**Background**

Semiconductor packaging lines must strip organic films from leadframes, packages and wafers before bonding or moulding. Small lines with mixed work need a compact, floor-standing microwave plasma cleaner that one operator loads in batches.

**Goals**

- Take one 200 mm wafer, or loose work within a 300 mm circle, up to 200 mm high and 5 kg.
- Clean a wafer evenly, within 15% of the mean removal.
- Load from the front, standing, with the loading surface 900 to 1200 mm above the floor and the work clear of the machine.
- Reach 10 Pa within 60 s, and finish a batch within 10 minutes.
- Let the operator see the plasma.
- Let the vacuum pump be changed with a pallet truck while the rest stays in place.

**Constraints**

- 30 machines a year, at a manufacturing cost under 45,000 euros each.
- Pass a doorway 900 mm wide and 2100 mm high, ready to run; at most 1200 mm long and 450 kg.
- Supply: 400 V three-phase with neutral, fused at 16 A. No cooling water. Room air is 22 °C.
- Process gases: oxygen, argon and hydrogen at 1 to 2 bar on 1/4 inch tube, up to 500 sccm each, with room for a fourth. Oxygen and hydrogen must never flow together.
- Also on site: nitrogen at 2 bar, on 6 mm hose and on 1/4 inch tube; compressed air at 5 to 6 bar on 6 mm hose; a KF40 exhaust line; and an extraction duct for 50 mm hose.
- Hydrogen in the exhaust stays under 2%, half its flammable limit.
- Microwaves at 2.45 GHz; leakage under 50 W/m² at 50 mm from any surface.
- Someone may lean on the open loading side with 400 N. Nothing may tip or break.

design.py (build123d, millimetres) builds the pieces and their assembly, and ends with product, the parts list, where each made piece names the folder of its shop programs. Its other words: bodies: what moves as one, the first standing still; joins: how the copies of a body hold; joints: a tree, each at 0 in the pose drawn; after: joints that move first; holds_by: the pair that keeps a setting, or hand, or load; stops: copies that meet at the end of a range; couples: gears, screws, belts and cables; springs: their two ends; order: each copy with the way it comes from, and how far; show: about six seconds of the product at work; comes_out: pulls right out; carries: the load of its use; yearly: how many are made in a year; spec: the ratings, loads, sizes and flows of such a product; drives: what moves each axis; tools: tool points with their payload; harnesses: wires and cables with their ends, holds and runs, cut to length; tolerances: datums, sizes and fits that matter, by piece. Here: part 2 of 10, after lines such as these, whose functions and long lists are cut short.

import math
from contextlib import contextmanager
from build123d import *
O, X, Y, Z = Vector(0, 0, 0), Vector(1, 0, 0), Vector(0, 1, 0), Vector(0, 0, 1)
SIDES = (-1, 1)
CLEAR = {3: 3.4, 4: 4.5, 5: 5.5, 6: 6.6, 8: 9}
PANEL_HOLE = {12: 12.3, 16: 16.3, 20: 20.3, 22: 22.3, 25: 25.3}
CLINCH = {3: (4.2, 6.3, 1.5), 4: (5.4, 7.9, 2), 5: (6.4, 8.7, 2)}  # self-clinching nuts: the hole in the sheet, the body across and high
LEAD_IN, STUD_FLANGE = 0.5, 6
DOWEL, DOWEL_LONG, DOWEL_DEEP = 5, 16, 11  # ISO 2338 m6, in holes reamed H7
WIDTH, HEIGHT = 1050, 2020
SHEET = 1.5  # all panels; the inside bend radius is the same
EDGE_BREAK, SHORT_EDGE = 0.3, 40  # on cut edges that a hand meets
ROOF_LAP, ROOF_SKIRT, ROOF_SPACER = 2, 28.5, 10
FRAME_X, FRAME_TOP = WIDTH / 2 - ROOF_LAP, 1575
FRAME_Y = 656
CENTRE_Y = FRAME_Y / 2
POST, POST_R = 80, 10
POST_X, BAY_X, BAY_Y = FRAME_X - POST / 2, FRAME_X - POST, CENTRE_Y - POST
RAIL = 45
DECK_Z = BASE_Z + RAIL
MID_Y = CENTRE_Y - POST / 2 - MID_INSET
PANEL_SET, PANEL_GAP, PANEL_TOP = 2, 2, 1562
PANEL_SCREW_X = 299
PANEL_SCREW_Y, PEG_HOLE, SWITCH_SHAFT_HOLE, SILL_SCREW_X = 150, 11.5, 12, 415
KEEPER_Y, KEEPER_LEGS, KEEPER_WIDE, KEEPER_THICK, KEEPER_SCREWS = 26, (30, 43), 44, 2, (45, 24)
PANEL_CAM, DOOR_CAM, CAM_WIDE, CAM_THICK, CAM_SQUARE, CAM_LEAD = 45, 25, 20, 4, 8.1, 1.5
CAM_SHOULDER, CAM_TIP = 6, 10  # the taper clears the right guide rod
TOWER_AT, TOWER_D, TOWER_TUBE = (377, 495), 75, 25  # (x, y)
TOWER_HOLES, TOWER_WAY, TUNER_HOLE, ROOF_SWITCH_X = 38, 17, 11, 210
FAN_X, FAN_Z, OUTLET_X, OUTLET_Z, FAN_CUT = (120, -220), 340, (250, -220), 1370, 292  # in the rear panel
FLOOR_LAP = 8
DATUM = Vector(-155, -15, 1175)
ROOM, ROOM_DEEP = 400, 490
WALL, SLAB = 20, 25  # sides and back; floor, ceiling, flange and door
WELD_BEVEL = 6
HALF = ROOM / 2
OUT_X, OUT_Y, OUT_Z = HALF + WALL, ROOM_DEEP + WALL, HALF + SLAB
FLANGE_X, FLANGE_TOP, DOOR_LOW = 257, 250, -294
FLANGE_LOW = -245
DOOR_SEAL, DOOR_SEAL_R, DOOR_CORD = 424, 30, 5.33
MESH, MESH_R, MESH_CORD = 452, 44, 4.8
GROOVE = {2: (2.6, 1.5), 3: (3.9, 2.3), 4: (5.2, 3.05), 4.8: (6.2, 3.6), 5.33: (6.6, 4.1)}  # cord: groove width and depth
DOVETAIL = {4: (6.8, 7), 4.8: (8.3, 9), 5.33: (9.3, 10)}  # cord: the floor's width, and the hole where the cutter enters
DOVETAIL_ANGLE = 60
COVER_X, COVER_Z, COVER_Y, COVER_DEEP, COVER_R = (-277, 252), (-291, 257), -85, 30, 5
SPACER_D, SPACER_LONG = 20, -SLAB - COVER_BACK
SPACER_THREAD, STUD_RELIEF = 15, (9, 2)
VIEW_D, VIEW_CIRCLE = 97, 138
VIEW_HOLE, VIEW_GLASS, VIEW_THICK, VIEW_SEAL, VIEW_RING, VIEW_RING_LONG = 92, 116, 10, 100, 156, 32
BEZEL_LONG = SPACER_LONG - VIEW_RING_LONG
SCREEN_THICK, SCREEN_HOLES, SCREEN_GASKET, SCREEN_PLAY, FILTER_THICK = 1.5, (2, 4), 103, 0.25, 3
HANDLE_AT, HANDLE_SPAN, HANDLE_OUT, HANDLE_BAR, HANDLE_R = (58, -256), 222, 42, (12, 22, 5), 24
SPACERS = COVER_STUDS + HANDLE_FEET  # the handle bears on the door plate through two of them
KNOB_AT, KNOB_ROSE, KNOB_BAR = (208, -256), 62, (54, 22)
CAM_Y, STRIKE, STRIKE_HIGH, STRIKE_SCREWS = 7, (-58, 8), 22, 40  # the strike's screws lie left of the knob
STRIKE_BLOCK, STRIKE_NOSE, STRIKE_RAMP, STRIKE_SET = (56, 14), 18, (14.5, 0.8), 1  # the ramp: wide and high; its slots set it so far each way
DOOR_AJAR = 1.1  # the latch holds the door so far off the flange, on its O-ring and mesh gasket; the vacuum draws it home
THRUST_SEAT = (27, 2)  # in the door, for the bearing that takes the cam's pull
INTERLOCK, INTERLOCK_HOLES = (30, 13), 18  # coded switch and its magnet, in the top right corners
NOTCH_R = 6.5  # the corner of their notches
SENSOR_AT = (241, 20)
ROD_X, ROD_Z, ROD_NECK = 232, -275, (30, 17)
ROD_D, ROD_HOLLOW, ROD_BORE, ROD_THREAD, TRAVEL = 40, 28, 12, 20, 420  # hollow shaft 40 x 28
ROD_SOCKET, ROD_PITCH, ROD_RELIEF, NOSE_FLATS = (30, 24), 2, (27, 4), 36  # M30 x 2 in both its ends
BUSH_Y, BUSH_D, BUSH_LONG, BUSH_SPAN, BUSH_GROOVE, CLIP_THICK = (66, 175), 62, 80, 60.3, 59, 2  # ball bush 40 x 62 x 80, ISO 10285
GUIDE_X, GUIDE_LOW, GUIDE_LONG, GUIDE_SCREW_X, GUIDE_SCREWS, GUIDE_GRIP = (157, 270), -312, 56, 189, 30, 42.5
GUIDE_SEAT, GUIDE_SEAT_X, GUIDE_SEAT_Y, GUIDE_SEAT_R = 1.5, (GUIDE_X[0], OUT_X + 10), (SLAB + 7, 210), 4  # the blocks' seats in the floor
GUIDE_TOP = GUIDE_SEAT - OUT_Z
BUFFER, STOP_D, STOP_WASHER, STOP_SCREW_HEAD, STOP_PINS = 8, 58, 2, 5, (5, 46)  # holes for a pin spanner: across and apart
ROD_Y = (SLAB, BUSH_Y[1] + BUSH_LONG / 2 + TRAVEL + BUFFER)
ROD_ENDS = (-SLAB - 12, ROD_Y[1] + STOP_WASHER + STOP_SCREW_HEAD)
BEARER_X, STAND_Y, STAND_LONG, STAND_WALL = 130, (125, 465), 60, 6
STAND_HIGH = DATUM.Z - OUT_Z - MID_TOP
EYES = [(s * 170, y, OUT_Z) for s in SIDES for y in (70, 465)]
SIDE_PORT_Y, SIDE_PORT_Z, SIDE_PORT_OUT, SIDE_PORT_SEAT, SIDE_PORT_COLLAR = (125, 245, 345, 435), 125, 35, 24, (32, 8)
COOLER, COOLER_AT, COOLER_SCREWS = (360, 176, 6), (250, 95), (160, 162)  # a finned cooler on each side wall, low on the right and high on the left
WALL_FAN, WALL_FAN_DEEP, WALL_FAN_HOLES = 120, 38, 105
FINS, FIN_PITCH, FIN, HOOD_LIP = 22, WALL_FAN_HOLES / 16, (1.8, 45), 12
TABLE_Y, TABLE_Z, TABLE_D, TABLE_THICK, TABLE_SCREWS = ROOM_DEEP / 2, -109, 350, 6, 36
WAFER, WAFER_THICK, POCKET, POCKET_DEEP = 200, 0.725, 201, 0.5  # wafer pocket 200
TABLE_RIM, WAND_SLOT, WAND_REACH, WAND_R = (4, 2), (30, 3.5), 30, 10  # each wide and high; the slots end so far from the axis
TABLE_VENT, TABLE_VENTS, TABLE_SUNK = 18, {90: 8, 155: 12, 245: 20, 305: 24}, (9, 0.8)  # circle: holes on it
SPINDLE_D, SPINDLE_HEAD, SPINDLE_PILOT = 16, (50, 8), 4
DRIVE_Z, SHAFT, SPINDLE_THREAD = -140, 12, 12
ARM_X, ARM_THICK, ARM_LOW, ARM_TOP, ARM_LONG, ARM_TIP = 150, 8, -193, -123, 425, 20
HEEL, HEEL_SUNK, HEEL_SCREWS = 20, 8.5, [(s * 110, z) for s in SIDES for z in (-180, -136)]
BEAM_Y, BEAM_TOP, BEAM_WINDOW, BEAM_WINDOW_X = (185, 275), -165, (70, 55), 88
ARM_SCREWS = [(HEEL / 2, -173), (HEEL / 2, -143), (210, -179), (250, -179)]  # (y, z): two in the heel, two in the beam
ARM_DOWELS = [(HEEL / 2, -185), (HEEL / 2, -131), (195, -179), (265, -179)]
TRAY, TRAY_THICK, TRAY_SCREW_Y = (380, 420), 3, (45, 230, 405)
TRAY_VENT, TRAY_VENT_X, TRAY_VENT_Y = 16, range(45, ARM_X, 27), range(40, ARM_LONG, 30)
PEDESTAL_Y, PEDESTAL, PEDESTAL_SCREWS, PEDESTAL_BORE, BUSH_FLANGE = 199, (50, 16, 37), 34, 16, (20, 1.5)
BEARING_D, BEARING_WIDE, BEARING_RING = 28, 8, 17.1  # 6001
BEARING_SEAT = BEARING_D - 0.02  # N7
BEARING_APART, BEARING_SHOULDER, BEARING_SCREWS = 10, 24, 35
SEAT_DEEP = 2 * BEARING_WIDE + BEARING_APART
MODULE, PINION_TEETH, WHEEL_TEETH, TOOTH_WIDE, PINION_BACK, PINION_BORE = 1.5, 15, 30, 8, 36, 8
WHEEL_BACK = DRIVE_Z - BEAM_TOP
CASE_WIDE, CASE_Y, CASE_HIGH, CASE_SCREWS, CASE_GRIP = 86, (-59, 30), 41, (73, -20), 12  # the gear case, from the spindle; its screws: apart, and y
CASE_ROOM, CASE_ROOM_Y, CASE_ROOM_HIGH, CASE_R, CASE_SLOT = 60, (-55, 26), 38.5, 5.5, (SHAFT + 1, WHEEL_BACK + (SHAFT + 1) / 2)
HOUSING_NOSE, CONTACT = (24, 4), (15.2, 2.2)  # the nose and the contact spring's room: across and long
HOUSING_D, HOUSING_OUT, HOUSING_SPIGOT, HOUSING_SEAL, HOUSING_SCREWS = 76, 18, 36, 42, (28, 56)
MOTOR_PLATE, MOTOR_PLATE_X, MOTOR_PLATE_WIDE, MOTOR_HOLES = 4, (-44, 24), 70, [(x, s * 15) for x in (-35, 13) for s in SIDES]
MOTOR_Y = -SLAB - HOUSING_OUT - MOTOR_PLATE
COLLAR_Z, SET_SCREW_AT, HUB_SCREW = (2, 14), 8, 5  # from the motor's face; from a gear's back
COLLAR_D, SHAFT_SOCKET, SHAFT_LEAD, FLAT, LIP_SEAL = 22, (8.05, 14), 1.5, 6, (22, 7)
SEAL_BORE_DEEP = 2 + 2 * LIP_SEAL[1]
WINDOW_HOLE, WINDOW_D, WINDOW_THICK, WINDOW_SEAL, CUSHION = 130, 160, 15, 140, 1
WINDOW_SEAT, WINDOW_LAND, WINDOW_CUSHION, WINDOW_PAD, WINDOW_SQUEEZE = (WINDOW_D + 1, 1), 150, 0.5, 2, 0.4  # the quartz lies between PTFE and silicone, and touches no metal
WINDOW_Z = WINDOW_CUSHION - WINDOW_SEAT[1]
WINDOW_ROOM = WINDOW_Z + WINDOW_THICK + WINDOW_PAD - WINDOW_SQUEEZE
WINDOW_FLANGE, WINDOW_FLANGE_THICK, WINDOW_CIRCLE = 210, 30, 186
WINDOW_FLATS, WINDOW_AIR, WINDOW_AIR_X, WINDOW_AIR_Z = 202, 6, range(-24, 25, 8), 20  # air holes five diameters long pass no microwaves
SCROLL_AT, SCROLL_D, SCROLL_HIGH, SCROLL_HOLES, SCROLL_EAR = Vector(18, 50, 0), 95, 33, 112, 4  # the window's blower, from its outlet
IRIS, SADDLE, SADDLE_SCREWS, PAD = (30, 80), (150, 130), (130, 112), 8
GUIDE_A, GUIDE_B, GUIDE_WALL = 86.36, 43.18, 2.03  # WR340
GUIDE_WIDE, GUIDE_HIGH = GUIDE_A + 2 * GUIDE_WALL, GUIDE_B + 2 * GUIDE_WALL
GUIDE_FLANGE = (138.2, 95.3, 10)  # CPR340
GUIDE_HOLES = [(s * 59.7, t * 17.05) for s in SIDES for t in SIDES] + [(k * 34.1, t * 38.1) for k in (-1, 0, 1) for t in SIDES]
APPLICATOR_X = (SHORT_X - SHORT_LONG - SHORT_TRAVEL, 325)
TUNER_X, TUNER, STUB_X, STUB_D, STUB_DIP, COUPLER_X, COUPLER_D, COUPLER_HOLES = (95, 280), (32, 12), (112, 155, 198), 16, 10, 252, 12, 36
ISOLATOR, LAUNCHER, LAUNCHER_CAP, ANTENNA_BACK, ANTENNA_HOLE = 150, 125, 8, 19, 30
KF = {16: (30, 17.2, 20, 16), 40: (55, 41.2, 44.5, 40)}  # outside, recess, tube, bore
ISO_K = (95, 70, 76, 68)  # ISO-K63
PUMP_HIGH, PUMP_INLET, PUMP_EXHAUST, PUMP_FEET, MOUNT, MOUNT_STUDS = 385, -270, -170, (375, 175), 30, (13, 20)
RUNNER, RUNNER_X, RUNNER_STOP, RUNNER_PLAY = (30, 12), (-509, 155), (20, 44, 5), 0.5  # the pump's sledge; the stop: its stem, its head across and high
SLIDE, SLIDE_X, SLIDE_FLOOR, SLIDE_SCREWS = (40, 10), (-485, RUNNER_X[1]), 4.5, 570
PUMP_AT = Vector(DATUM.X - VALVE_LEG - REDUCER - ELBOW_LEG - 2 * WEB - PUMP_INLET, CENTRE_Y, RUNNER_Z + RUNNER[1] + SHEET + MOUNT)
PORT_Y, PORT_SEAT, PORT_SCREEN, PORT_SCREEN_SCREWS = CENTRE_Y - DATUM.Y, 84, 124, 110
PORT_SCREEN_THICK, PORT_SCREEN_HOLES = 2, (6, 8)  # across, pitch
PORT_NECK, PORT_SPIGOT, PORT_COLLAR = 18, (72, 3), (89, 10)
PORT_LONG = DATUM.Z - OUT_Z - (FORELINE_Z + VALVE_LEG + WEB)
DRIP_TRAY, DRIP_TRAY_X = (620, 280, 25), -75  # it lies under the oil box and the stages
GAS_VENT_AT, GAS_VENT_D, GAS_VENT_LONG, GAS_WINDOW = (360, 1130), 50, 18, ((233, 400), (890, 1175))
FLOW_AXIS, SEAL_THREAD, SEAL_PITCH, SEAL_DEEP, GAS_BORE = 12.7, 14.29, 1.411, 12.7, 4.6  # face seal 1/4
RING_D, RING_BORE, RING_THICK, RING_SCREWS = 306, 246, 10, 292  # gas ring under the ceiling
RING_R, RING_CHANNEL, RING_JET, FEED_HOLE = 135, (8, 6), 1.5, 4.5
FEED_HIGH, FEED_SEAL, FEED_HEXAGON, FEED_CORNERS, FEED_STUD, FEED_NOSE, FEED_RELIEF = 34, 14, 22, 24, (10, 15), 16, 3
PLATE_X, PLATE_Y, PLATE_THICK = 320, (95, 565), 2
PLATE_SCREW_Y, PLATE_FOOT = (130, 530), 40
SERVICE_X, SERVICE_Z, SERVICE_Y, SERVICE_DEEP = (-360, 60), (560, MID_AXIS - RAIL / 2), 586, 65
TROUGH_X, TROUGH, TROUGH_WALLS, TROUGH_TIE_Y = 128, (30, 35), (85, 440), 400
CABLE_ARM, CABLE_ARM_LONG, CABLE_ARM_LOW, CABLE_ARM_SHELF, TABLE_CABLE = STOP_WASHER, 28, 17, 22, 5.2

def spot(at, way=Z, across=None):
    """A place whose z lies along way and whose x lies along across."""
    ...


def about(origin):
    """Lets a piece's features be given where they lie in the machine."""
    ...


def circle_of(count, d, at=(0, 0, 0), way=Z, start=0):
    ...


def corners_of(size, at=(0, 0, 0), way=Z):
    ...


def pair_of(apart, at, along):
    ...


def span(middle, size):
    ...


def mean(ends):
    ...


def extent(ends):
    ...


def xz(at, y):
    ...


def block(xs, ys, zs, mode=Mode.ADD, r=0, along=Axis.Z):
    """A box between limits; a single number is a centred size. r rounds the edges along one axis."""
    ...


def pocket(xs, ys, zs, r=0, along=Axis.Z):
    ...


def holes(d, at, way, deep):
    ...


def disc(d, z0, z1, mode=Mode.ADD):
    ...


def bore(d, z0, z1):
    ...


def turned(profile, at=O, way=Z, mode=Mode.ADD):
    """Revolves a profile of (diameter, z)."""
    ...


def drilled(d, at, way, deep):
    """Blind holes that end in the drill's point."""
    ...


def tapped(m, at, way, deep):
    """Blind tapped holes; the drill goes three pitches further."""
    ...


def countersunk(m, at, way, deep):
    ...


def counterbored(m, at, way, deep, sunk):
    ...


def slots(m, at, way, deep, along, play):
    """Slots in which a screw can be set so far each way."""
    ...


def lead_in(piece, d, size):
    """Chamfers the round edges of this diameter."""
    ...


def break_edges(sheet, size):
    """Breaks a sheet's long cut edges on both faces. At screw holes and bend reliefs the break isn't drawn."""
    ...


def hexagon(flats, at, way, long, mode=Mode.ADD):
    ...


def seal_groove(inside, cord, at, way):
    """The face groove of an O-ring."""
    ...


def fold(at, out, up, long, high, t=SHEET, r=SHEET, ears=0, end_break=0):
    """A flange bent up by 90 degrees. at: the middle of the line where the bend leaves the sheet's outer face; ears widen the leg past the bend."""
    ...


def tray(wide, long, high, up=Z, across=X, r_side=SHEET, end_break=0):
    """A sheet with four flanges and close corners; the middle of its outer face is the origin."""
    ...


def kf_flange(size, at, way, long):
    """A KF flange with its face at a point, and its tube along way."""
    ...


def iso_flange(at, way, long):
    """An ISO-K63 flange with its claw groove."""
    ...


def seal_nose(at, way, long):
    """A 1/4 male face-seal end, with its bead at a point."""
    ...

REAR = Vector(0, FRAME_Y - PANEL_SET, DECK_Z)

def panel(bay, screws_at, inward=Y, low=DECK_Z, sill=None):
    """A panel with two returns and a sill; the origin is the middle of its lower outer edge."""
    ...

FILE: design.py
def make_rear_panel(edge_break=EDGE_BREAK):
    """The fixed service panel: the house lines pass it, and its sill is screwed down from inside."""
    through = span(REAR.Y, 6)
    with BuildPart() as p:
        add(panel(BAY_X, PANEL_SCREW_X, -Y))
        holes(CLEAR[6], pair_of(2 * SILL_SCREW_X, (0, PANEL_SET - RAIL / 2, 0), X), Z, SHEET)
        with about(REAR):
            for x, z in [(x, FAN_Z) for x in FAN_X] + [(x, OUTLET_Z) for x in OUTLET_X]:
                pocket(span(x, FAN_CUT), through, span(z, FAN_CUT))
            pocket(GAS_WINDOW[0], through, GAS_WINDOW[1], 5, Axis.Y)
            pocket(span(mean(SERVICE_X), extent(SERVICE_X) - 8), through, span(mean(SERVICE_Z), extent(SERVICE_Z) - 8), 5, Axis.Y)
        break_edges(p, edge_break)
    return p.part


def make_roof(edge_break=EDGE_BREAK):
    tower = Vector(TOWER_AT[0], TOWER_AT[1] - CENTRE_Y, 0)
    with BuildPart() as p:
        tray(WIDTH, FRAME_Y + 2 * ROOF_LAP, ROOF_SKIRT, -Z, end_break=edge_break)
        holes(CLEAR[6], corners_of((2 * POST_X, FRAME_Y - POST)), -Z, SHEET)
        holes(CLINCH[5][0], corners_of((TOWER_HOLES, TOWER_HOLES), tower), -Z, SHEET)
        holes(TOWER_WAY, tower, -Z, SHEET)
        holes(TUNER_HOLE, [(GUIDE_AT.X + x, GUIDE_AT.Y - CENTRE_Y, 0) for x in STUB_X], -Z, SHEET)  # a screwdriver reaches the stubs
        break_edges(p, edge_break)
    return p.part


PLATE_FOOT_SCREWS = pair_of(PUMP_FEET[1], (PLATE_X + PLATE_FOOT - 15, CENTRE_Y, DECK_Z), Y)
SLIDE_BOLTS = corners_of((SLIDE_SCREWS, PUMP_FEET[1]), (mean(SLIDE_X), CENTRE_Y, DECK_Z))
RUNNER_STOPS = pair_of(PUMP_FEET[1], (RUNNER_X[1] + RUNNER_STOP[0] / 2, CENTRE_Y, DECK_Z), Y)
RUNNER_LOCKS = pair_of(PUMP_FEET[1], (RAIL / 2 - FRAME_X, CENTRE_Y, DECK_Z), Y)
RUNNER_STOP_HIGH = SLIDE_FLOOR + RUNNER[1] + RUNNER_PLAY + RUNNER_STOP[2]


def make_floor_sheet():
    with BuildPart() as p:
        block(2 * (FRAME_X - RAIL + FLOOR_LAP), FRAME_Y - 2 * (RAIL - FLOOR_LAP), (0, SHEET))
        with GridLocations(2 * POST_X, FRAME_Y - POST, 2, 2):
            pocket(POST + 2, POST + 2, (0, SHEET), 3)
        with about((0, CENTRE_Y, DECK_Z)):
            holes(CLEAR[8], RUNNER_STOPS, Z, SHEET)
            holes(CLEAR[6], PLATE_FOOT_SCREWS + SLIDE_BOLTS, Z, SHEET)
    return p.part


def make_drip_tray():  # its corners are welded shut
    with BuildPart() as p:
        tray(*DRIP_TRAY)
        holes(CLEAR[8], corners_of(PUMP_FEET, X * -DRIP_TRAY_X), Z, SHEET)
    return p.part


def slide_section():
    with BuildSketch() as s:
        Rectangle(*SLIDE)
        with Locations((0, SLIDE_FLOOR)):
            Rectangle(RUNNER[0] + 2 * RUNNER_PLAY, SLIDE[1], mode=Mode.SUBTRACT)
    return s.sketch


def make_pump_slide():
    with BuildPart() as p:
        extrude(Plane(Z * (SLIDE[1] / 2), x_dir=Y, z_dir=X) * slide_section(), extent(SLIDE_X) / 2, both=True)
        countersunk(6, pair_of(SLIDE_SCREWS, Z * SLIDE_FLOOR, X), -Z, SLIDE_FLOOR)
    return p.part


def make_pump_runner():
    """Pump, mounts and drip tray ride out on two of these through the left bay, onto a pallet truck; a strap hooks into the lock screws' holes."""
    wide, thick = RUNNER
    with BuildPart() as p, about((PUMP_AT.X, 0, 0)):
        block(RUNNER_X, wide, (0, thick))
        holes(8, pair_of(PUMP_FEET[0], X * PUMP_AT.X, X), Z, thick)
        holes(CLEAR[8], X * RUNNER_LOCKS[0].X, Z, thick)
    return p.part


def make_runner_stop():
    """A runner's far end slides under its head and butts on its stem."""
    (stem, head, thick), high = RUNNER_STOP, RUNNER_STOP_HIGH
    with BuildPart() as p:
        turned([(CLEAR[8], 0), (stem, 0), (stem, high - thick), (head - 4, high - thick), (head, high - thick + 2), (head, high), (CLEAR[8], high)])
    return p.part


def make_keeper():
    t = KEEPER_THICK
    with BuildPart() as p:
        block((-t, 0), (2 * t, KEEPER_LEGS[0]), KEEPER_WIDE)
        fold((0, 2 * t, 0), -Y, -X, KEEPER_WIDE, KEEPER_LEGS[1], t, t)
        holes(CLEAR[4], pair_of(KEEPER_SCREWS[1], (0, KEEPER_SCREWS[0] - KEEPER_Y, 0), Z), -X, t)
    return p.part


def cam(reach):
    with BuildPart() as p:
        with BuildSketch():
            side = [(0, CAM_WIDE / 2), (CAM_SHOULDER, CAM_WIDE / 2), (reach, CAM_TIP / 2)]
            Polygon(*[(u, -v) for u, v in side], *side[::-1], align=None)
            fillet(vertices().filter_by_position(Axis.X, CAM_SHOULDER, reach), 4)
            Circle(CAM_WIDE / 2)
            Rectangle(CAM_SQUARE, CAM_SQUARE, mode=Mode.SUBTRACT)
        extrude(amount=CAM_THICK)
        chamfer(p.faces().sort_by(Axis.Z)[-1].outer_wire().edges(), CAM_LEAD)  # lead-in
    return p.part


def make_panel_cam():
    return cam(PANEL_CAM)


def make_door_cam():
    return cam(DOOR_CAM)


# ---- Chamber: six plates, welded inside and stitched outside

FLOOR_AT, CEILING_AT = Vector(0, TABLE_Y, -OUT_Z), Vector(0, TABLE_Y, OUT_Z)
GUIDE_BOLTS = [Vector(s * GUIDE_SCREW_X, y, GUIDE_TOP) for s in SIDES for middle in BUSH_Y for y in span(middle, GUIDE_SCREWS)]
STANDS = [Vector(s * BEARER_X, y, -OUT_Z) for s in SIDES for y in STAND_Y]
SIDE_PORTS = [Vector(OUT_X, y, SIDE_PORT_Z) for y in SIDE_PORT_Y]
CHAMBER_EARTH, CHAMBER_THERMOSTAT = Vector(OUT_X, 470, -150), Vector(OUT_X, 200, 40)
COOLERS = {s: spot((s * OUT_X, COOLER_AT[0], -s * COOLER_AT[1]), X * s) for s in SIDES}
COOLER_HOLES = [Vector(k * COOLER_SCREWS[0], s * COOLER_SCREWS[1] / 2) for k in (-1, 0, 1) for s in SIDES]
WALL_FAN_SCREWS = corners_of((WALL_FAN_HOLES, WALL_FAN_HOLES))
LEFT_WALL_AT, RIGHT_WALL_AT = pair_of(ROOM + WALL, Y * ((SLAB + OUT_Y) / 2), X)
SCROLL_SCREWS = circle_of(2, SCROLL_HOLES, SCROLL_AT + Y * (WINDOW_FLATS / 2), start=135)
STRIKE_AT = Vector(KNOB_AT[0] + STRIKE[0], STRIKE[1], FLANGE_LOW)
STRIKE_LIP = CAM_Y - STRIKE[1] - DOOR_AJAR
INTERLOCK_AT = Vector(FLANGE_X - INTERLOCK[0] / 2, 0, FLANGE_TOP - INTERLOCK[1])


def weld_bevels(plate, *corners):
    """Bevels the edges of a plain plate; each is given by the two ways that its faces look."""
    middle = plate.part.center()
    chamfer([max(plate.edges(), key=lambda edge: (edge.center() - middle).dot(corner)) for corner in corners], WELD_BEVEL)


def make_chamber_floor():
    with BuildPart() as p, about(FLOOR_AT):
        block(2 * OUT_X, (SLAB, OUT_Y), (-OUT_Z, -HALF))
        weld_bevels(p, Z - Y)
        holes(PORT_SEAT, (0, PORT_Y, -OUT_Z), Z, SLAB)
        tapped(4, circle_of(4, PORT_SCREEN_SCREWS, (0, PORT_Y, -HALF)), -Z, 9)
        for s in SIDES:  # cut after welding, in one set-up with the sealing face; their shoulders line the guide blocks up
            pocket(tuple(s * x for x in GUIDE_SEAT_X), GUIDE_SEAT_Y, (-OUT_Z, GUIDE_TOP), GUIDE_SEAT_R)
        tapped(8, GUIDE_BOLTS, Z, 16 - GUIDE_SEAT)
        tapped(8, STANDS, Z, 16)
    return p.part


def make_chamber_ceiling():
    """Its top, the window's seat and the grooves are cut after welding; the land under the window's flange is masked in anodising, and conducts."""
    with BuildPart() as p:
        with about(CEILING_AT):
            block(2 * OUT_X, (SLAB, OUT_Y), (HALF, OUT_Z))
            weld_bevels(p, -Z - Y)
            tapped(8, EYES, -Z, 15)
        bore(WINDOW_HOLE, 0, -SLAB)
        holes(WINDOW_SEAT[0], O, -Z, WINDOW_SEAT[1])
        seal_groove(WINDOW_SEAL, 4, Z * WINDOW_Z, -Z)
        tapped(8, circle_of(8, WINDOW_CIRCLE, start=22.5), -Z, 16)
        holes(FEED_HOLE, (0, -RING_R, 0), -Z, SLAB)
        seal_groove(FEED_SEAL, 2, (0, -RING_R, 0), -Z)
        tapped(FEED_STUD[0], (0, -RING_R, 0), -Z, FEED_STUD[1] + 2.5)
        tapped(4, circle_of(6, RING_SCREWS, (0, 0, -SLAB)), Z, 12)
        tapped(4, SCROLL_SCREWS, -Z, 10)
    return p.part


def make_chamber_left_wall():
    with BuildPart() as p:
        Box(WALL, OUT_Y - SLAB, ROOM)
        weld_bevels(p, X - Y, -X + Z, -X - Z)
        with about(LEFT_WALL_AT):
            tapped(6, [(COOLERS[-1] * Pos(q)).position for q in COOLER_HOLES], X, 12)
    return p.part


def make_chamber_right_wall():
    with BuildPart() as p:
        Box(WALL, OUT_Y - SLAB, ROOM)
        weld_bevels(p, -X - Y, X + Z, X - Z)
        with about(RIGHT_WALL_AT):
            holes(SIDE_PORT_SEAT, SIDE_PORTS, -X, WALL)
            tapped(6, CHAMBER_EARTH, -X, 12)
            tapped(4, CHAMBER_THERMOSTAT, -X, 8)
            tapped(6, [(COOLERS[1] * Pos(q)).position for q in COOLER_HOLES], -X, 12)
    return p.part


def make_chamber_back():
    with BuildPart() as p:
        Box(ROOM, WALL, ROOM)
        weld_bevels(p, Y + X, Y - X, Y + Z, Y - Z)
    return p.part


def interlock_seat(side):
    """The notch for the coded switch (side 1) or its magnet (side -1)."""
    pocket(span(FLANGE_X, 2 * (INTERLOCK[0] + NOTCH_R)), (0, side * SLAB), span(FLANGE_TOP, 2 * INTERLOCK[1]), NOTCH_R, Axis.Y)
    tapped(3, pair_of(INTERLOCK_HOLES, INTERLOCK_AT + Y * (side * SLAB / 2), X), -Z, 7)


def make_chamber_flange():
    """Its sealing face is masked in anodising, so that the mesh gasket bears on bare metal."""
    with BuildPart() as p:
        block(2 * FLANGE_X, (0, SLAB), (FLANGE_LOW, FLANGE_TOP))
        pocket(ROOM, (0, SLAB), ROOM, NOTCH_R, Axis.Y)
        tapped(6, pair_of(STRIKE_SCREWS, STRIKE_AT, X), Z, 11)
        holes(12, xz(SENSOR_AT, 0), Y, SLAB)  # M12 x 1
        interlock_seat(1)
    return p.part


def make_door_strike():
    """The cam climbs a ramp of 4 degrees, and rests on the flat behind the nose."""
    x, y, (wide, rise) = STRIKE_BLOCK[0] / 2, STRIKE_BLOCK[1] / 2, STRIKE_RAMP
    lip = STRIKE_LIP
    with BuildPart() as p:
        with BuildSketch():
            Polygon((-x, -y), (x + STRIKE_NOSE, -y), (x + STRIKE_NOSE, lip), (x, lip), (x, y), (-x, y), align=None)
            fillet(vertices().sort_by_distance((x, lip))[0], 3)
        extrude(amount=-STRIKE_HIGH)
        with BuildSketch(Plane.YZ.offset(x + STRIKE_NOSE)):
            Polygon((lip, -STRIKE_HIGH / 2), (lip - rise, -STRIKE_HIGH), (lip, -STRIKE_HIGH), align=None)
        extrude(amount=-wide, mode=Mode.SUBTRACT)
        slots(6, pair_of(STRIKE_SCREWS, O, X), -Z, STRIKE_HIGH, Y, STRIKE_SET)
    return p.part


def make_pump_flange():
    with BuildPart() as p:
        iso_flange((0, 0, 0), Z, PORT_NECK)
        bore(PORT_SPIGOT[0], PORT_NECK - PORT_SPIGOT[1], PORT_NECK)
    return p.part


def make_pump_stub():
    """z = 0 is the flange's face; the top ends low in the floor, to leave room for the bead."""
    (tube, inside), spigot, seat = ISO_K[2:], PORT_SPIGOT[0] - 0.1, PORT_SEAT - 0.1
    low, collar, top = PORT_NECK - PORT_SPIGOT[1], PORT_LONG - PORT_COLLAR[1], PORT_LONG + SLAB - 4
    with BuildPart() as p:
        turned([(inside, low), (spigot, low), (spigot, PORT_NECK), (tube, PORT_NECK), (tube, collar - 7), (PORT_COLLAR[0], collar), (PORT_COLLAR[0], PORT_LONG),
                (seat, PORT_LONG), (seat, top - LEAD_IN), (seat - 2 * LEAD_IN, top), (inside, top)])
    return p.part


def make_gauge_stub():
    with BuildPart() as p:
        kf_flange(16, (0, 0, 0), Z, SIDE_PORT_OUT)
        disc(SIDE_PORT_COLLAR[0], SIDE_PORT_OUT - SIDE_PORT_COLLAR[1], SIDE_PORT_OUT)
        disc(SIDE_PORT_SEAT - 0.1, SIDE_PORT_OUT, SIDE_PORT_OUT + WALL)
        bore(KF[16][3], 3, SIDE_PORT_OUT + WALL)
    return p.part


def perforated(d, thick, field, hole, pitch):
    """A disc with a round field of staggered holes."""
    n = int(field / pitch)
    grid = [Vector((i + j % 2 / 2) * pitch, j * pitch * math.sin(math.radians(60))) for i in range(-n, n + 1) for j in range(-n, n + 1)]
    add(Solid.extrude(Face(Wire.make_circle(d / 2), [Wire.make_circle(hole / 2, Plane(q)) for q in grid if q.length <= (field - hole) / 2]), Z * thick))


def make_port_screen():
    with BuildPart() as p:
        perforated(PORT_SCREEN, PORT_SCREEN_THICK, PORT_SEAT - 4, *PORT_SCREEN_HOLES)
        holes(CLEAR[4], circle_of(4, PORT_SCREEN_SCREWS), Z, PORT_SCREEN_THICK)
    return p.part


def make_gas_ring():
    """Its channel is closed by the ceiling; twelve jets point down."""
    d, (wide, deep) = 2 * RING_R, RING_CHANNEL
    with BuildPart() as p:
        turned([(RING_BORE, 0), (d - wide, 0), (d - wide, -deep), (d + wide, -deep), (d + wide, 0), (RING_D, 0), (RING_D, -RING_THICK), (RING_BORE, -RING_THICK)])
        holes(RING_JET, circle_of(12, d, start=15), -Z, RING_THICK)
        holes(CLEAR[4], circle_of(6, RING_SCREWS), -Z, RING_THICK)
    return p.part


def make_gas_feed():
    """It screws into the ceiling, and its hexagon bears on an O-ring there."""
    (m, long), neck = FEED_STUD, FEED_HIGH - FEED_NOSE
    shoulder, root = neck - FEED_RELIEF, m - 2.3
    with BuildPart() as p:
        turned([(GAS_BORE, -long), (m - 2, -long), (m, 1 - long), (m, -FEED_RELIEF), (root, -FEED_RELIEF), (root, 0), (FEED_CORNERS, 0), (FEED_CORNERS, shoulder),
                (12, shoulder), (12, neck), (GAS_BORE, neck)])
        hexagon(FEED_HEXAGON, Z * -long, Z, long + neck, Mode.INTERSECT)
        seal_nose((0, 0, FEED_HIGH), -Z, FEED_NOSE)
    return p.part


def stand_section():
    """A channel that lies on its side, with its web upright."""
    with BuildSketch() as s:
        Rectangle(STAND_HIGH, RAIL)
        with Locations((0, STAND_WALL)):
            RectangleRounded(STAND_HIGH - 2 * STAND_WALL, RAIL, 3, mode=Mode.SUBTRACT)
    return s.sketch


def make_chamber_stand():
    with BuildPart() as p:
        extrude(Plane(Z * (-STAND_HIGH / 2), x_dir=Z, z_dir=Y) * stand_section(), STAND_LONG / 2, both=True)
        bore(CLEAR[8], 0, -STAND_HIGH)
    return p.part


def cooler_section():
    (_, wide, base), (thick, high) = COOLER, FIN
    with BuildSketch() as s:
        with GridLocations(FIN_PITCH, 0, FINS, 1):
            Rectangle(thick, base + high)
        with Locations((0, -high / 2)):
            Rectangle(wide, base)
    return s.sketch


def make_wall_cooler():
    """Bedded on the wall in heat-conducting paste; the fan's screws pass between its fins."""
    long, _, base = COOLER
    with BuildPart() as p:
        extrude(Plane(Z * ((base + FIN[1]) / 2), x_dir=Y, z_dir=X) * cooler_section(), long / 2, both=True)
        holes(CLEAR[6], COOLER_HOLES, Z, base)
        holes(4, WALL_FAN_SCREWS, Z, base)
    return p.part


def make_cooler_hood():
    """It lies on the fins, and leads the fan's air along them to both ends."""
    flat = (FINS - 1) * FIN_PITCH + FIN[0]
    with BuildPart() as p:
        block(COOLER[0], flat, (-SHEET, 0))
        for s in SIDES:
            fold((0, s * flat / 2, 0), Y * s, -Z, COOLER[0], HOOD_LIP)
        bore(WALL_FAN - 4, 0, -SHEET)
        holes(CLEAR[4], WALL_FAN_SCREWS, -Z, SHEET)
    return p.part


def make_guide_block():
    with BuildPart() as p:
        with about((ROD_X, 0, ROD_Z)):
            block(GUIDE_X, GUIDE_LONG, (GUIDE_LOW, GUIDE_TOP))
            counterbored(8, pair_of(GUIDE_SCREWS, (GUIDE_SCREW_X, 0, GUIDE_LOW), Y), Z, GUIDE_TOP - GUIDE_LOW, GUIDE_TOP - GUIDE_LOW - GUIDE_GRIP)
        holes(BUSH_D, (0, -GUIDE_LONG / 2, 0), Y, GUIDE_LONG)  # H7
        lead_in(p, BUSH_D, LEAD_IN)
    return p.part


# ---- Door

def make_door_plate():
    """The mesh gasket's groove and the lands under viewport clamp and seal housing are masked in anodising, and conduct."""
    front = Vector(0, -SLAB, 0)
    with BuildPart() as p:
        block(2 * FLANGE_X, (-SLAB, 0), (DOOR_LOW, FLANGE_TOP))
        for size, r, cord in ((DOOR_SEAL, DOOR_SEAL_R, DOOR_CORD), (MESH, MESH_R, MESH_CORD)):
            (wide, entry), deep = DOVETAIL[cord], GROOVE[cord][1]
            with BuildSketch(Plane.XZ, mode=Mode.PRIVATE) as outline:
                RectangleRounded(size, size, r)
            with BuildSketch():
                with Locations((size / 2, -deep / 2)):
                    Trapezoid(wide, deep, DOVETAIL_ANGLE)
            sweep(path=outline.sketch.wire(), mode=Mode.SUBTRACT)
            holes(entry, Z * (size / 2), -Y, deep)
        holes(VIEW_HOLE, front, Y, SLAB)
        seal_groove(VIEW_SEAL, 3, front, Y)
        tapped(5, circle_of(6, VIEW_CIRCLE, front, Y, 30), Y, 12)
        holes(HOUSING_SPIGOT, front + Z * DRIVE_Z, Y, SLAB)
        seal_groove(HOUSING_SEAL, 3, front + Z * DRIVE_Z, Y)
        tapped(5, corners_of(HOUSING_SCREWS, front + Z * DRIVE_Z, Y), Y, 15)
        tapped(8, [xz(q, 0) for q in HEEL_SCREWS], -Y, 16)
        counterbored(6, [xz(q, 0) for q in SPACERS], -Y, SLAB, 7)
        holes(ROD_THREAD + 0.5, pair_of(2 * ROD_X, front + Z * ROD_Z, X), Y, SLAB)
        holes(SHAFT + 0.5, xz(KNOB_AT, 0), -Y, SLAB)
        holes(THRUST_SEAT[0], xz(KNOB_AT, -SLAB), Y, THRUST_SEAT[1])
        interlock_seat(-1)
    return p.part


COVER_AT = Vector(mean(COVER_X), COVER_Y, mean(COVER_Z))


def make_door_cover(edge_break=EDGE_BREAK):
    with BuildPart() as p:
        tray(extent(COVER_X), extent(COVER_Z), COVER_DEEP, Y, r_side=COVER_R, end_break=edge_break)
        with about(COVER_AT):
            holes(VIEW_D, (0, COVER_Y, 0), Y, SHEET)
            holes(CLEAR[5], circle_of(6, VIEW_CIRCLE, (0, COVER_Y, 0), Y), Y, SHEET)
            holes(CLEAR[6], pair_of(HANDLE_SPAN, xz(HANDLE_AT, COVER_Y), X), Y, SHEET)
            holes(PANEL_HOLE[22], xz(KNOB_AT, COVER_Y), Y, SHEET)
        break_edges(p, edge_break)
    return p.part

def make_cover_spacer():
    long = SPACER_LONG
    with BuildPart() as p:
        disc(SPACER_D, 0, long)
        lead_in(p, SPACER_D, LEAD_IN)
        tapped(6, (0, 0, 0), Z, SPACER_THREAD)
        tapped(6, (0, 0, long), -Z, SPACER_THREAD)
        bore(STUD_RELIEF[0], 0, STUD_RELIEF[1])  # clears the stud's weld
    return p.part


def make_handle():
    x, top = HANDLE_SPAN / 2, HANDLE_OUT - HANDLE_BAR[0] / 2
    with BuildPart() as p:
        with BuildLine(Plane.XZ) as path:
            FilletPolyline((-x, 0), (-x, top), (x, top), (x, 0), radius=HANDLE_R)
        with BuildSketch():
            with Locations((-x, 0)):
                RectangleRounded(*HANDLE_BAR)
        sweep(path=path.wire())
        tapped(6, pair_of(HANDLE_SPAN, (0, 0, 0), X), Z, 13)
    return p.part


def make_viewport_glass():
    with BuildPart() as p:
        disc(VIEW_GLASS, 0, VIEW_THICK)
        lead_in(p, VIEW_GLASS, LEAD_IN)
    return p.part


def make_viewport_cushion():
    with BuildPart() as p:
        disc(VIEW_GLASS, 0, CUSHION)
        bore(VIEW_D, 0, CUSHION)
    return p.part


def make_viewport_screen():
    with BuildPart() as p:
        perforated(VIEW_GLASS, SCREEN_THICK, VIEW_HOLE, *SCREEN_HOLES)
    return p.part


VIEW_SEAT = VIEW_THICK + CUSHION + SCREEN_THICK + SCREEN_PLAY


def make_viewport_clamp():
    """Bare aluminium. A mesh gasket in its shoulder bonds the screen's rim and takes up the glass's tolerance."""
    with BuildPart() as p:
        disc(VIEW_RING, 0, VIEW_RING_LONG)
        bore(VIEW_D, 0, VIEW_RING_LONG)
        bore(VIEW_GLASS + 0.6, 0, VIEW_SEAT)
        seal_groove(SCREEN_GASKET, 4, Z * VIEW_SEAT, Z)
        bore(VIEW_GLASS + 0.6, VIEW_RING_LONG - FILTER_THICK, VIEW_RING_LONG)
        counterbored(5, circle_of(6, VIEW_CIRCLE, Z * VIEW_RING_LONG, start=30), -Z, VIEW_RING_LONG, 7)
        tapped(5, circle_of(6, VIEW_CIRCLE, Z * VIEW_RING_LONG), -Z, 14)
    return p.part


def make_uv_filter():
    with BuildPart() as p:
        disc(VIEW_GLASS, 0, FILTER_THICK)
    return p.part


def make_viewport_bezel():
    long = BEZEL_LONG
    with BuildPart() as p:
        disc(VIEW_RING, 0, long)
        bore(VIEW_D, 0, long)
        holes(CLEAR[5], circle_of(6, VIEW_CIRCLE), Z, long)
    return p.part


def make_guide_rod():
    """Hardened and ground outside, soft within; the motor's cable runs through the right one."""
    (m, deep), (front, back) = ROD_SOCKET, ROD_Y
    d = ROD_D - 0.01  # h6
    with BuildPart() as p:
        turned([(ROD_HOLLOW, front), (d, front), (d, back - 2), (d - 1.5, back), (ROD_HOLLOW, back)])
        bore(m, front, front + deep)
        bore(m, back, back - deep)
    return p.part


def rod_spigot(at, way):
    """Screws into a guide rod; its funnel leads the cable into the bore."""
    m, long, (root, relief) = ROD_SOCKET[0], ROD_SOCKET[1] - ROD_PITCH, ROD_RELIEF
    turned([(ROD_BORE, 0), (root, 0), (root, relief), (m, relief), (m, long - 1.5), (root, long), (2 * ROD_BORE, long)], at, way)


def make_rod_nose():
    """Its neck shows between door and cabinet, and its stud carries the door."""
    m, front, (neck, long), collar = ROD_THREAD, ROD_ENDS[0], ROD_NECK, ROD_D - 1
    with BuildPart() as p:
        turned([(ROD_BORE, front), (m - 2, front), (m, front + 1), (m, 0), (neck, 0), (neck, long), (collar, long), (collar, ROD_Y[0]), (ROD_BORE, ROD_Y[0])])
        block(NOSE_FLATS, ROD_D, (front, ROD_Y[0]), Mode.INTERSECT)
        rod_spigot(Z * ROD_Y[0], Z)
    return p.part


def make_stop_screw():
    with BuildPart() as p:
        add(make_ring(ROD_BORE, STOP_D, STOP_SCREW_HEAD))
        rod_spigot(O, -Z)
        holes(STOP_PINS[0], pair_of(STOP_PINS[1], O, X), Z, STOP_SCREW_HEAD)
    return p.part


def make_stop_washer():
    with BuildPart() as p:
        disc(STOP_D, 0, STOP_WASHER)
        bore(ROD_SOCKET[0] + 0.5, 0, STOP_WASHER)
    return p.part


def make_cable_arm():
    """Lies under the right rod's stop screw, and carries the moving end of the motor's cable."""
    t, x, shelf = CABLE_ARM, TROUGH_X - DATUM.X - ROD_X, -TABLE_CABLE / 2
    with BuildPart() as p:
        with BuildSketch(Plane.XZ):
            Circle(STOP_D / 2)
            with Locations((0, -CABLE_ARM_LOW)):
                Rectangle(x + CABLE_ARM_SHELF / 2, CABLE_ARM_LOW + shelf - 2 * t, align=Align.MIN)
            Circle((ROD_SOCKET[0] + 0.5) / 2, mode=Mode.SUBTRACT)
        extrude(amount=t)
        fold((x, 0, shelf - 2 * t), Z, -Y, CABLE_ARM_SHELF, CABLE_ARM_LONG, t, t)
        holes(4, pair_of(10, (x, 10 - CABLE_ARM_LONG, shelf), X), -Z, t)
    return p.part


def make_cable_trough():
    """The motor's cable rolls in it as the drawer moves."""
    wide, long = TROUGH[0] - 4 * SHEET, 2 * MID_Y - RAIL - 4 * SHEET
    with BuildPart() as p:
        block(wide, long, (0, SHEET))
        for s in SIDES:
            fold((s * wide / 2, mean(TROUGH_WALLS) - CENTRE_Y, 0), X * s, Z, extent(TROUGH_WALLS), TROUGH[1] - 15)
            fold((0, s * long / 2, 0), Y * s, Z, wide, TROUGH[1])
        holes(CLEAR[6], (0, -MID_Y, RAIL / 2), Y, 2 * MID_Y)
    return p.part


def make_stop_buffer():
    with BuildPart() as p:
        disc(STOP_D, 0, BUFFER)
        bore(ROD_D, 0, BUFFER)
    return p.part


# ---- Tray, turntable and drive

HEEL_AT, BEAM_AT = Vector(0, 0, DRIVE_Z), Vector(0, TABLE_Y, BEAM_TOP)
TRAY_SCREWS = [Vector(s * (ARM_X + ARM_THICK / 2), y, ARM_TOP) for s in SIDES for y in TRAY_SCREW_Y]
CASE_BOLTS = pair_of(CASE_SCREWS[0], Y * CASE_SCREWS[1], X)


def make_tray_heel():
    with BuildPart() as p, about(HEEL_AT):
        block(2 * ARM_X, (0, HEEL), (ARM_LOW, ARM_TOP))
        holes(SHAFT + 1, HEEL_AT, Y, HEEL)
        holes(HOUSING_NOSE[0], HEEL_AT, Y, HOUSING_NOSE[1] + 0.2)  # H7, on the seal housing's nose
        counterbored(8, [xz(q, HEEL) for q in HEEL_SCREWS], -Y, HEEL, HEEL_SUNK)
        for s in SIDES:
            tapped(6, [(s * ARM_X, *q) for q in ARM_SCREWS[:2]], X * -s, 14)
            drilled(DOWEL, [(s * ARM_X, *q) for q in ARM_DOWELS[:2]], X * -s, DOWEL_DEEP)
    return p.part


def make_tray_arm():
    with BuildPart() as p:
        with BuildSketch(Plane.YZ):
            Polygon((0, 0), (0, ARM_LOW - ARM_TOP), (BEAM_Y[1], ARM_LOW - ARM_TOP), (ARM_LONG, -ARM_TIP), (ARM_LONG, 0), align=None)
        extrude(amount=ARM_THICK / 2, both=True)
        holes(CLEAR[6], [(-ARM_THICK / 2, y, z - ARM_TOP) for y, z in ARM_SCREWS], X, ARM_THICK)
        holes(DOWEL, [(-ARM_THICK / 2, y, z - ARM_TOP) for y, z in ARM_DOWELS], X, ARM_THICK)
        tapped(4, [(0, y, 0) for y in TRAY_SCREW_Y], -Z, 9)
    return p.part


def make_tray_beam():
    with BuildPart() as p:
        with about(BEAM_AT):
            block(2 * ARM_X, BEAM_Y, (ARM_LOW, BEAM_TOP))
            for s in SIDES:
                tapped(6, [(s * ARM_X, *q) for q in ARM_SCREWS[2:]], X * -s, 14)
                drilled(DOWEL, [(s * ARM_X, *q) for q in ARM_DOWELS[2:]], X * -s, DOWEL_DEEP)
                pocket(span(s * BEAM_WINDOW_X, BEAM_WINDOW[0]), span(mean(BEAM_Y), BEAM_WINDOW[1]), (ARM_LOW, BEAM_TOP), 10)
            tapped(5, pair_of(PEDESTAL_SCREWS, (0, PEDESTAL_Y, BEAM_TOP), X), -Z, 11)
        bore(BEARING_SHOULDER, 0, ARM_LOW - BEAM_TOP)
        turned([(0, 0), (BEARING_SEAT + 2 * LEAD_IN, 0), (BEARING_SEAT, -LEAD_IN), (BEARING_SEAT, -SEAT_DEEP), (0, -SEAT_DEEP)], mode=Mode.SUBTRACT)
        tapped(4, pair_of(BEARING_SCREWS, (0, 0, 0), X) + CASE_BOLTS, -Z, 11)
    return p.part


def make_load_tray():
    with BuildPart() as p:
        with about((0, TABLE_Y, ARM_TOP)):
            block(TRAY[0], (ARM_LONG - TRAY[1], ARM_LONG), (ARM_TOP, ARM_TOP + TRAY_THICK), r=10)
            holes(CLEAR[4], TRAY_SCREWS, Z, TRAY_THICK)
            holes(TRAY_VENT, [(s * x, y, ARM_TOP) for s in SIDES for x in TRAY_VENT_X for y in TRAY_VENT_Y], Z, TRAY_THICK)  # closed above the gears
        bore(SPINDLE_HEAD[0] + 2, 0, TRAY_THICK)  # it lifts off over the spindle's head
    return p.part


def make_pedestal():
    wide, long, high = PEDESTAL
    with BuildPart() as p:
        block(wide, long, (0, high))
        holes(PEDESTAL_BORE, (0, -long / 2, WHEEL_BACK), Y, long)
        counterbored(5, pair_of(PEDESTAL_SCREWS, Z * high, X), -Z, high, 6)
    return p.part


def make_gear_case():
    """Shuts gears, bush and bearings off from the plasma, and keeps their dust in."""
    with BuildPart() as p:
        block(CASE_WIDE, CASE_Y, (0, CASE_HIGH), r=3)
        pocket(CASE_ROOM, CASE_ROOM_Y, (0, CASE_ROOM_HIGH), CASE_R)
        pocket(CASE_SLOT[0], (CASE_Y[0], 0), (0, CASE_SLOT[1]))  # the pedestal stands close behind this slot
        bore(SPINDLE_D + 1, 0, CASE_HIGH)
        holes(CLEAR[4], Z * HUB_SCREW, X, CASE_WIDE)  # vent, and the way to the wheel's set screw
        counterbored(4, [q + Z * CASE_HIGH for q in CASE_BOLTS], -Z, CASE_HIGH, CASE_HIGH - CASE_GRIP)
    return p.part


def make_pedestal_bush():
    """Pressing in closes its bore by 0.1. Its flange is caught between the pedestal and the pinion."""
    with BuildPart() as p:
        disc(PEDESTAL_BORE + 0.1, 0, PEDESTAL[1])
        chamfer(p.edges().sort_by(Axis.Z)[-1], LEAD_IN)
        disc(BUSH_FLANGE[0], -BUSH_FLANGE[1], 0)
        bore(SHAFT + 0.2, -BUSH_FLANGE[1], PEDESTAL[1])
    return p.part


def make_seal_housing():
    """z = 0 bears on the door's front; the ball bearing lies outside it, two lip seals inside. It is left bare: the contact spring in its nose shorts the shaft to the door."""
    nose, tip = HOUSING_NOSE[0] - 0.04, -SLAB - HOUSING_NOSE[1]
    with BuildPart() as p:
        turned([(SHAFT + 1, tip + CONTACT[1]), (CONTACT[0], tip + CONTACT[1]), (CONTACT[0], tip), (nose - 2 * LEAD_IN, tip), (nose, tip + LEAD_IN), (nose, -SLAB),
                (HOUSING_SPIGOT - 1, -SLAB), (HOUSING_SPIGOT - 0.05, 1 - SLAB), (HOUSING_SPIGOT - 0.05, 0), (HOUSING_D, 0), (HOUSING_D, HOUSING_OUT),
                (BEARING_D + 1, HOUSING_OUT), (BEARING_D + 1, BEARING_WIDE + 2), (BEARING_SEAT, BEARING_WIDE + 1), (BEARING_SEAT, 0), (BEARING_SHOULDER, 0),
                (LIP_SEAL[0], -2), (LIP_SEAL[0], -SEAL_BORE_DEEP), (SHAFT + 1, -SEAL_BORE_DEEP)])
        holes(CLEAR[5], corners_of(HOUSING_SCREWS), Z, HOUSING_OUT)
        holes(CLEAR[4], Z * (HOUSING_OUT + MOTOR_PLATE - SET_SCREW_AT), X, HOUSING_D)  # the way to the collar's set screw
    return p.part


def make_motor_plate():
    with BuildPart() as p:
        block(MOTOR_PLATE_X, MOTOR_PLATE_WIDE, (0, MOTOR_PLATE), r=5)
        bore(COLLAR_D + 1, 0, MOTOR_PLATE)
        holes(CLEAR[5], corners_of(HOUSING_SCREWS), Z, MOTOR_PLATE)
        countersunk(4, [(*q, MOTOR_PLATE) for q in MOTOR_HOLES], -Z, MOTOR_PLATE)
    return p.part


SHAFT_STEP = TABLE_Y - PINION_BACK - MOTOR_Y
SHAFT_FLAT, SPINDLE_FLAT = Vector(PINION_BORE / 2 - 0.5, 0, SHAFT_STEP + HUB_SCREW), Vector(SHAFT / 2 - 0.5, 0, HUB_SCREW)


def flat(at):
    """The flat under a set screw."""
    pocket((at.X, SHAFT), SHAFT, span(at.Z, FLAT))


def make_drive_shaft():
    """Ground to 12 js5, a light press in its bearing. z = 0 is the motor's face; the motor's shaft enters its end."""
    z0, step, tip, (d, deep) = COLLAR_Z[0], SHAFT_STEP, PINION_BORE - 0.02, SHAFT_SOCKET
    with BuildPart() as p:
        turned([(d, z0), (SHAFT - 1, z0), (SHAFT, z0 + SHAFT_LEAD), (SHAFT, step - SHAFT_LEAD), (SHAFT - 1, step), (tip, step), (tip, step + 17.5), (tip - 1, step + 18), (0, step + 18),
                (0, z0 + deep + 1 + 0.3 * (d - 0.25)), (d - 0.25, z0 + deep + 1), (d - 0.25, z0 + deep), (d, z0 + deep)])
        holes(4.1, Z * SET_SCREW_AT, X, SHAFT)
        flat(SHAFT_FLAT)
    return p.part


def make_drive_collar():
    """Its set screw passes through the shaft's wall, onto the flat of the motor's shaft."""
    z0, z1 = COLLAR_Z
    with BuildPart() as p:
        turned([(SHAFT + 0.05, z0), (COLLAR_D, z0), (COLLAR_D, z1 - 1.5), (16, z1), (SHAFT + 0.05, z1)])
        holes(4, Z * SET_SCREW_AT, X, SHAFT)
    return p.part


WHEEL_FACE = WHEEL_BACK - 9  # height of the bevel wheel's hub


def make_spindle():
    """z = 0 is the top of the beam."""
    low, top, d = 0.3 - SEAT_DEEP, TABLE_Z - BEAM_TOP, SHAFT - 0.01
    with BuildPart() as p:
        turned([(0, low), (d - 1, low), (d, low + 1), (d, WHEEL_FACE), (0, WHEEL_FACE)])
        disc(SPINDLE_D, WHEEL_FACE, top)
        disc(SPINDLE_HEAD[0], top - SPINDLE_HEAD[1], top)
        disc(SHAFT - 0.05, top, top + SPINDLE_PILOT)
        tapped(5, (0, 0, low), Z, SPINDLE_THREAD)
        holes(4, circle_of(3, TABLE_SCREWS, Z * top), -Z, SPINDLE_HEAD[1])
        flat(SPINDLE_FLAT)
    return p.part


def make_bearing_spacer():
    with BuildPart() as p:
        disc(SPINDLE_D, 0, BEARING_APART)
        bore(SHAFT + 0.1, 0, BEARING_APART)
    return p.part


def make_outer_spacer():
    with BuildPart() as p:
        disc(BEARING_D - 0.2, 0, BEARING_APART)
        bore(BEARING_SHOULDER, 0, BEARING_APART)
    return p.part


def make_turntable():
    """A rim keeps loose work on it; a wand or tweezers reach under the wafer by the slot on either side."""
    top = TABLE_THICK + TABLE_RIM[1]
    with BuildPart() as p:
        disc(TABLE_D, 0, top)
        bore(TABLE_D - 2 * TABLE_RIM[0], TABLE_THICK, top)
        for s in SIDES:
            pocket((s * WAND_REACH, s * TABLE_D), WAND_SLOT[0], (TABLE_THICK - POCKET_DEEP - WAND_SLOT[1], top), WAND_R)
        bore(POCKET, TABLE_THICK - POCKET_DEEP, TABLE_THICK)
        bore(SHAFT, 0, TABLE_THICK)
        countersunk(4, circle_of(3, TABLE_SCREWS, Z * (TABLE_THICK - TABLE_SUNK[1])), -Z, TABLE_THICK)
        holes(TABLE_SUNK[0], circle_of(3, TABLE_SCREWS, Z * TABLE_THICK), -Z, TABLE_SUNK[1])
        for d, count in TABLE_VENTS.items():  # gas passes through
            holes(TABLE_VENT, [q for q in circle_of(count, d) if abs(q.Y) > WAND_SLOT[0] / 2], Z, TABLE_THICK)
    return p.part


# ---- Window and waveguide

def make_quartz_window():
    with BuildPart() as p:
        disc(WINDOW_D, 0, WINDOW_THICK)
        lead_in(p, WINDOW_D, LEAD_IN)
    return p.part


def make_window_cushion():
    """The quartz rests on it; it lies inside the O-ring, and keeps the plasma from it."""
    return make_ring(WINDOW_HOLE + 1, WINDOW_SEAL - 1, WINDOW_CUSHION)


def make_window_pad():
    """It takes up the quartz's tolerance while the flange seats on the ceiling, metal to metal."""
    return make_ring(WINDOW_LAND, WINDOW_SEAT[0], WINDOW_PAD)


def make_window_flange():
    top = Z * WINDOW_FLANGE_THICK
    with BuildPart() as p:
        disc(WINDOW_FLANGE, 0, top.Z)
        block(2 * WINDOW_FLANGE, WINDOW_FLATS, (0, top.Z), Mode.INTERSECT)
        holes(WINDOW_AIR, [(x, -WINDOW_FLATS / 2, WINDOW_AIR_Z) for x in WINDOW_AIR_X], Y, WINDOW_FLATS)  # the blower's air crosses the quartz
        bore(WINDOW_SEAT[0], 0, WINDOW_ROOM)
        bore(WINDOW_HOLE + 4, 0, top.Z - 6)
        pocket(*IRIS, (0, top.Z), 8)
        counterbored(8, circle_of(8, WINDOW_CIRCLE, top, start=22.5), -Z, top.Z, 9)
        tapped(6, corners_of(SADDLE_SCREWS, top), -Z, 14)
    return p.part


def make_saddle():
    with BuildPart() as p:
        block(*SADDLE, (0, PAD), r=8)
        pocket(*IRIS, (0, PAD), 8)
        holes(CLEAR[6], corners_of(SADDLE_SCREWS), Z, PAD)
    return p.part


def guide_section():
    with BuildSketch() as s:
        Rectangle(GUIDE_WIDE, GUIDE_HIGH)
        Rectangle(GUIDE_A, GUIDE_B, mode=Mode.SUBTRACT)
    return s.sketch


def guide_tube(xs):
    extrude(Plane.YZ.offset(xs[0]) * guide_section(), extent(xs))


def make_applicator_guide():
    with BuildPart() as p:
        guide_tube(APPLICATOR_X)
        pocket(*IRIS, (-GUIDE_HIGH, 0), 8)
        holes(STUB_D + 0.5, [(x, 0, 0) for x in STUB_X], Z, GUIDE_HIGH)
        holes(COUPLER_D, (COUPLER_X, 0, 0), Z, GUIDE_HIGH)
    return p.part


def make_launcher_guide():
    with BuildPart() as p:
        guide_tube((0, LAUNCHER))
        holes(ANTENNA_HOLE, (LAUNCHER - ANTENNA_BACK, 0, 0), -Z, GUIDE_HIGH)
    return p.part


def make_guide_flange():
    wide, high, thick = GUIDE_FLANGE
    with BuildPart() as p:
        block(wide, high, (0, thick), r=6)
        pocket(GUIDE_WIDE + 0.1, GUIDE_HIGH + 0.1, (0, thick))
        holes(CLEAR[6], [(*q, 0) for q in GUIDE_HOLES], Z, thick)
    return p.part


GUARD_SCREWS = [X * mean(two) for two in zip(STUB_X, STUB_X[1:])]


def make_tuner_block():
    wide, high = TUNER
    with BuildPart() as p, about((mean(TUNER_X), 0, 0)):
        block(TUNER_X, wide, (0, high))
        holes(STUB_D, [(x, 0, 0) for x in STUB_X], Z, high)  # M16 x 1: twelve turns, which carry no load
        holes(5, [(x, 0, high / 2) for x in STUB_X], Y, wide)
        holes(5, GUARD_SCREWS, Z, high)
        holes(COUPLER_D, (COUPLER_X, 0, 0), Z, high)
        holes(4, pair_of(COUPLER_HOLES, (COUPLER_X, 0, 0), X), Z, high)
    return p.part


STUB_LONG = 2 * STUB_DIP + GUIDE_WALL + TUNER[1]
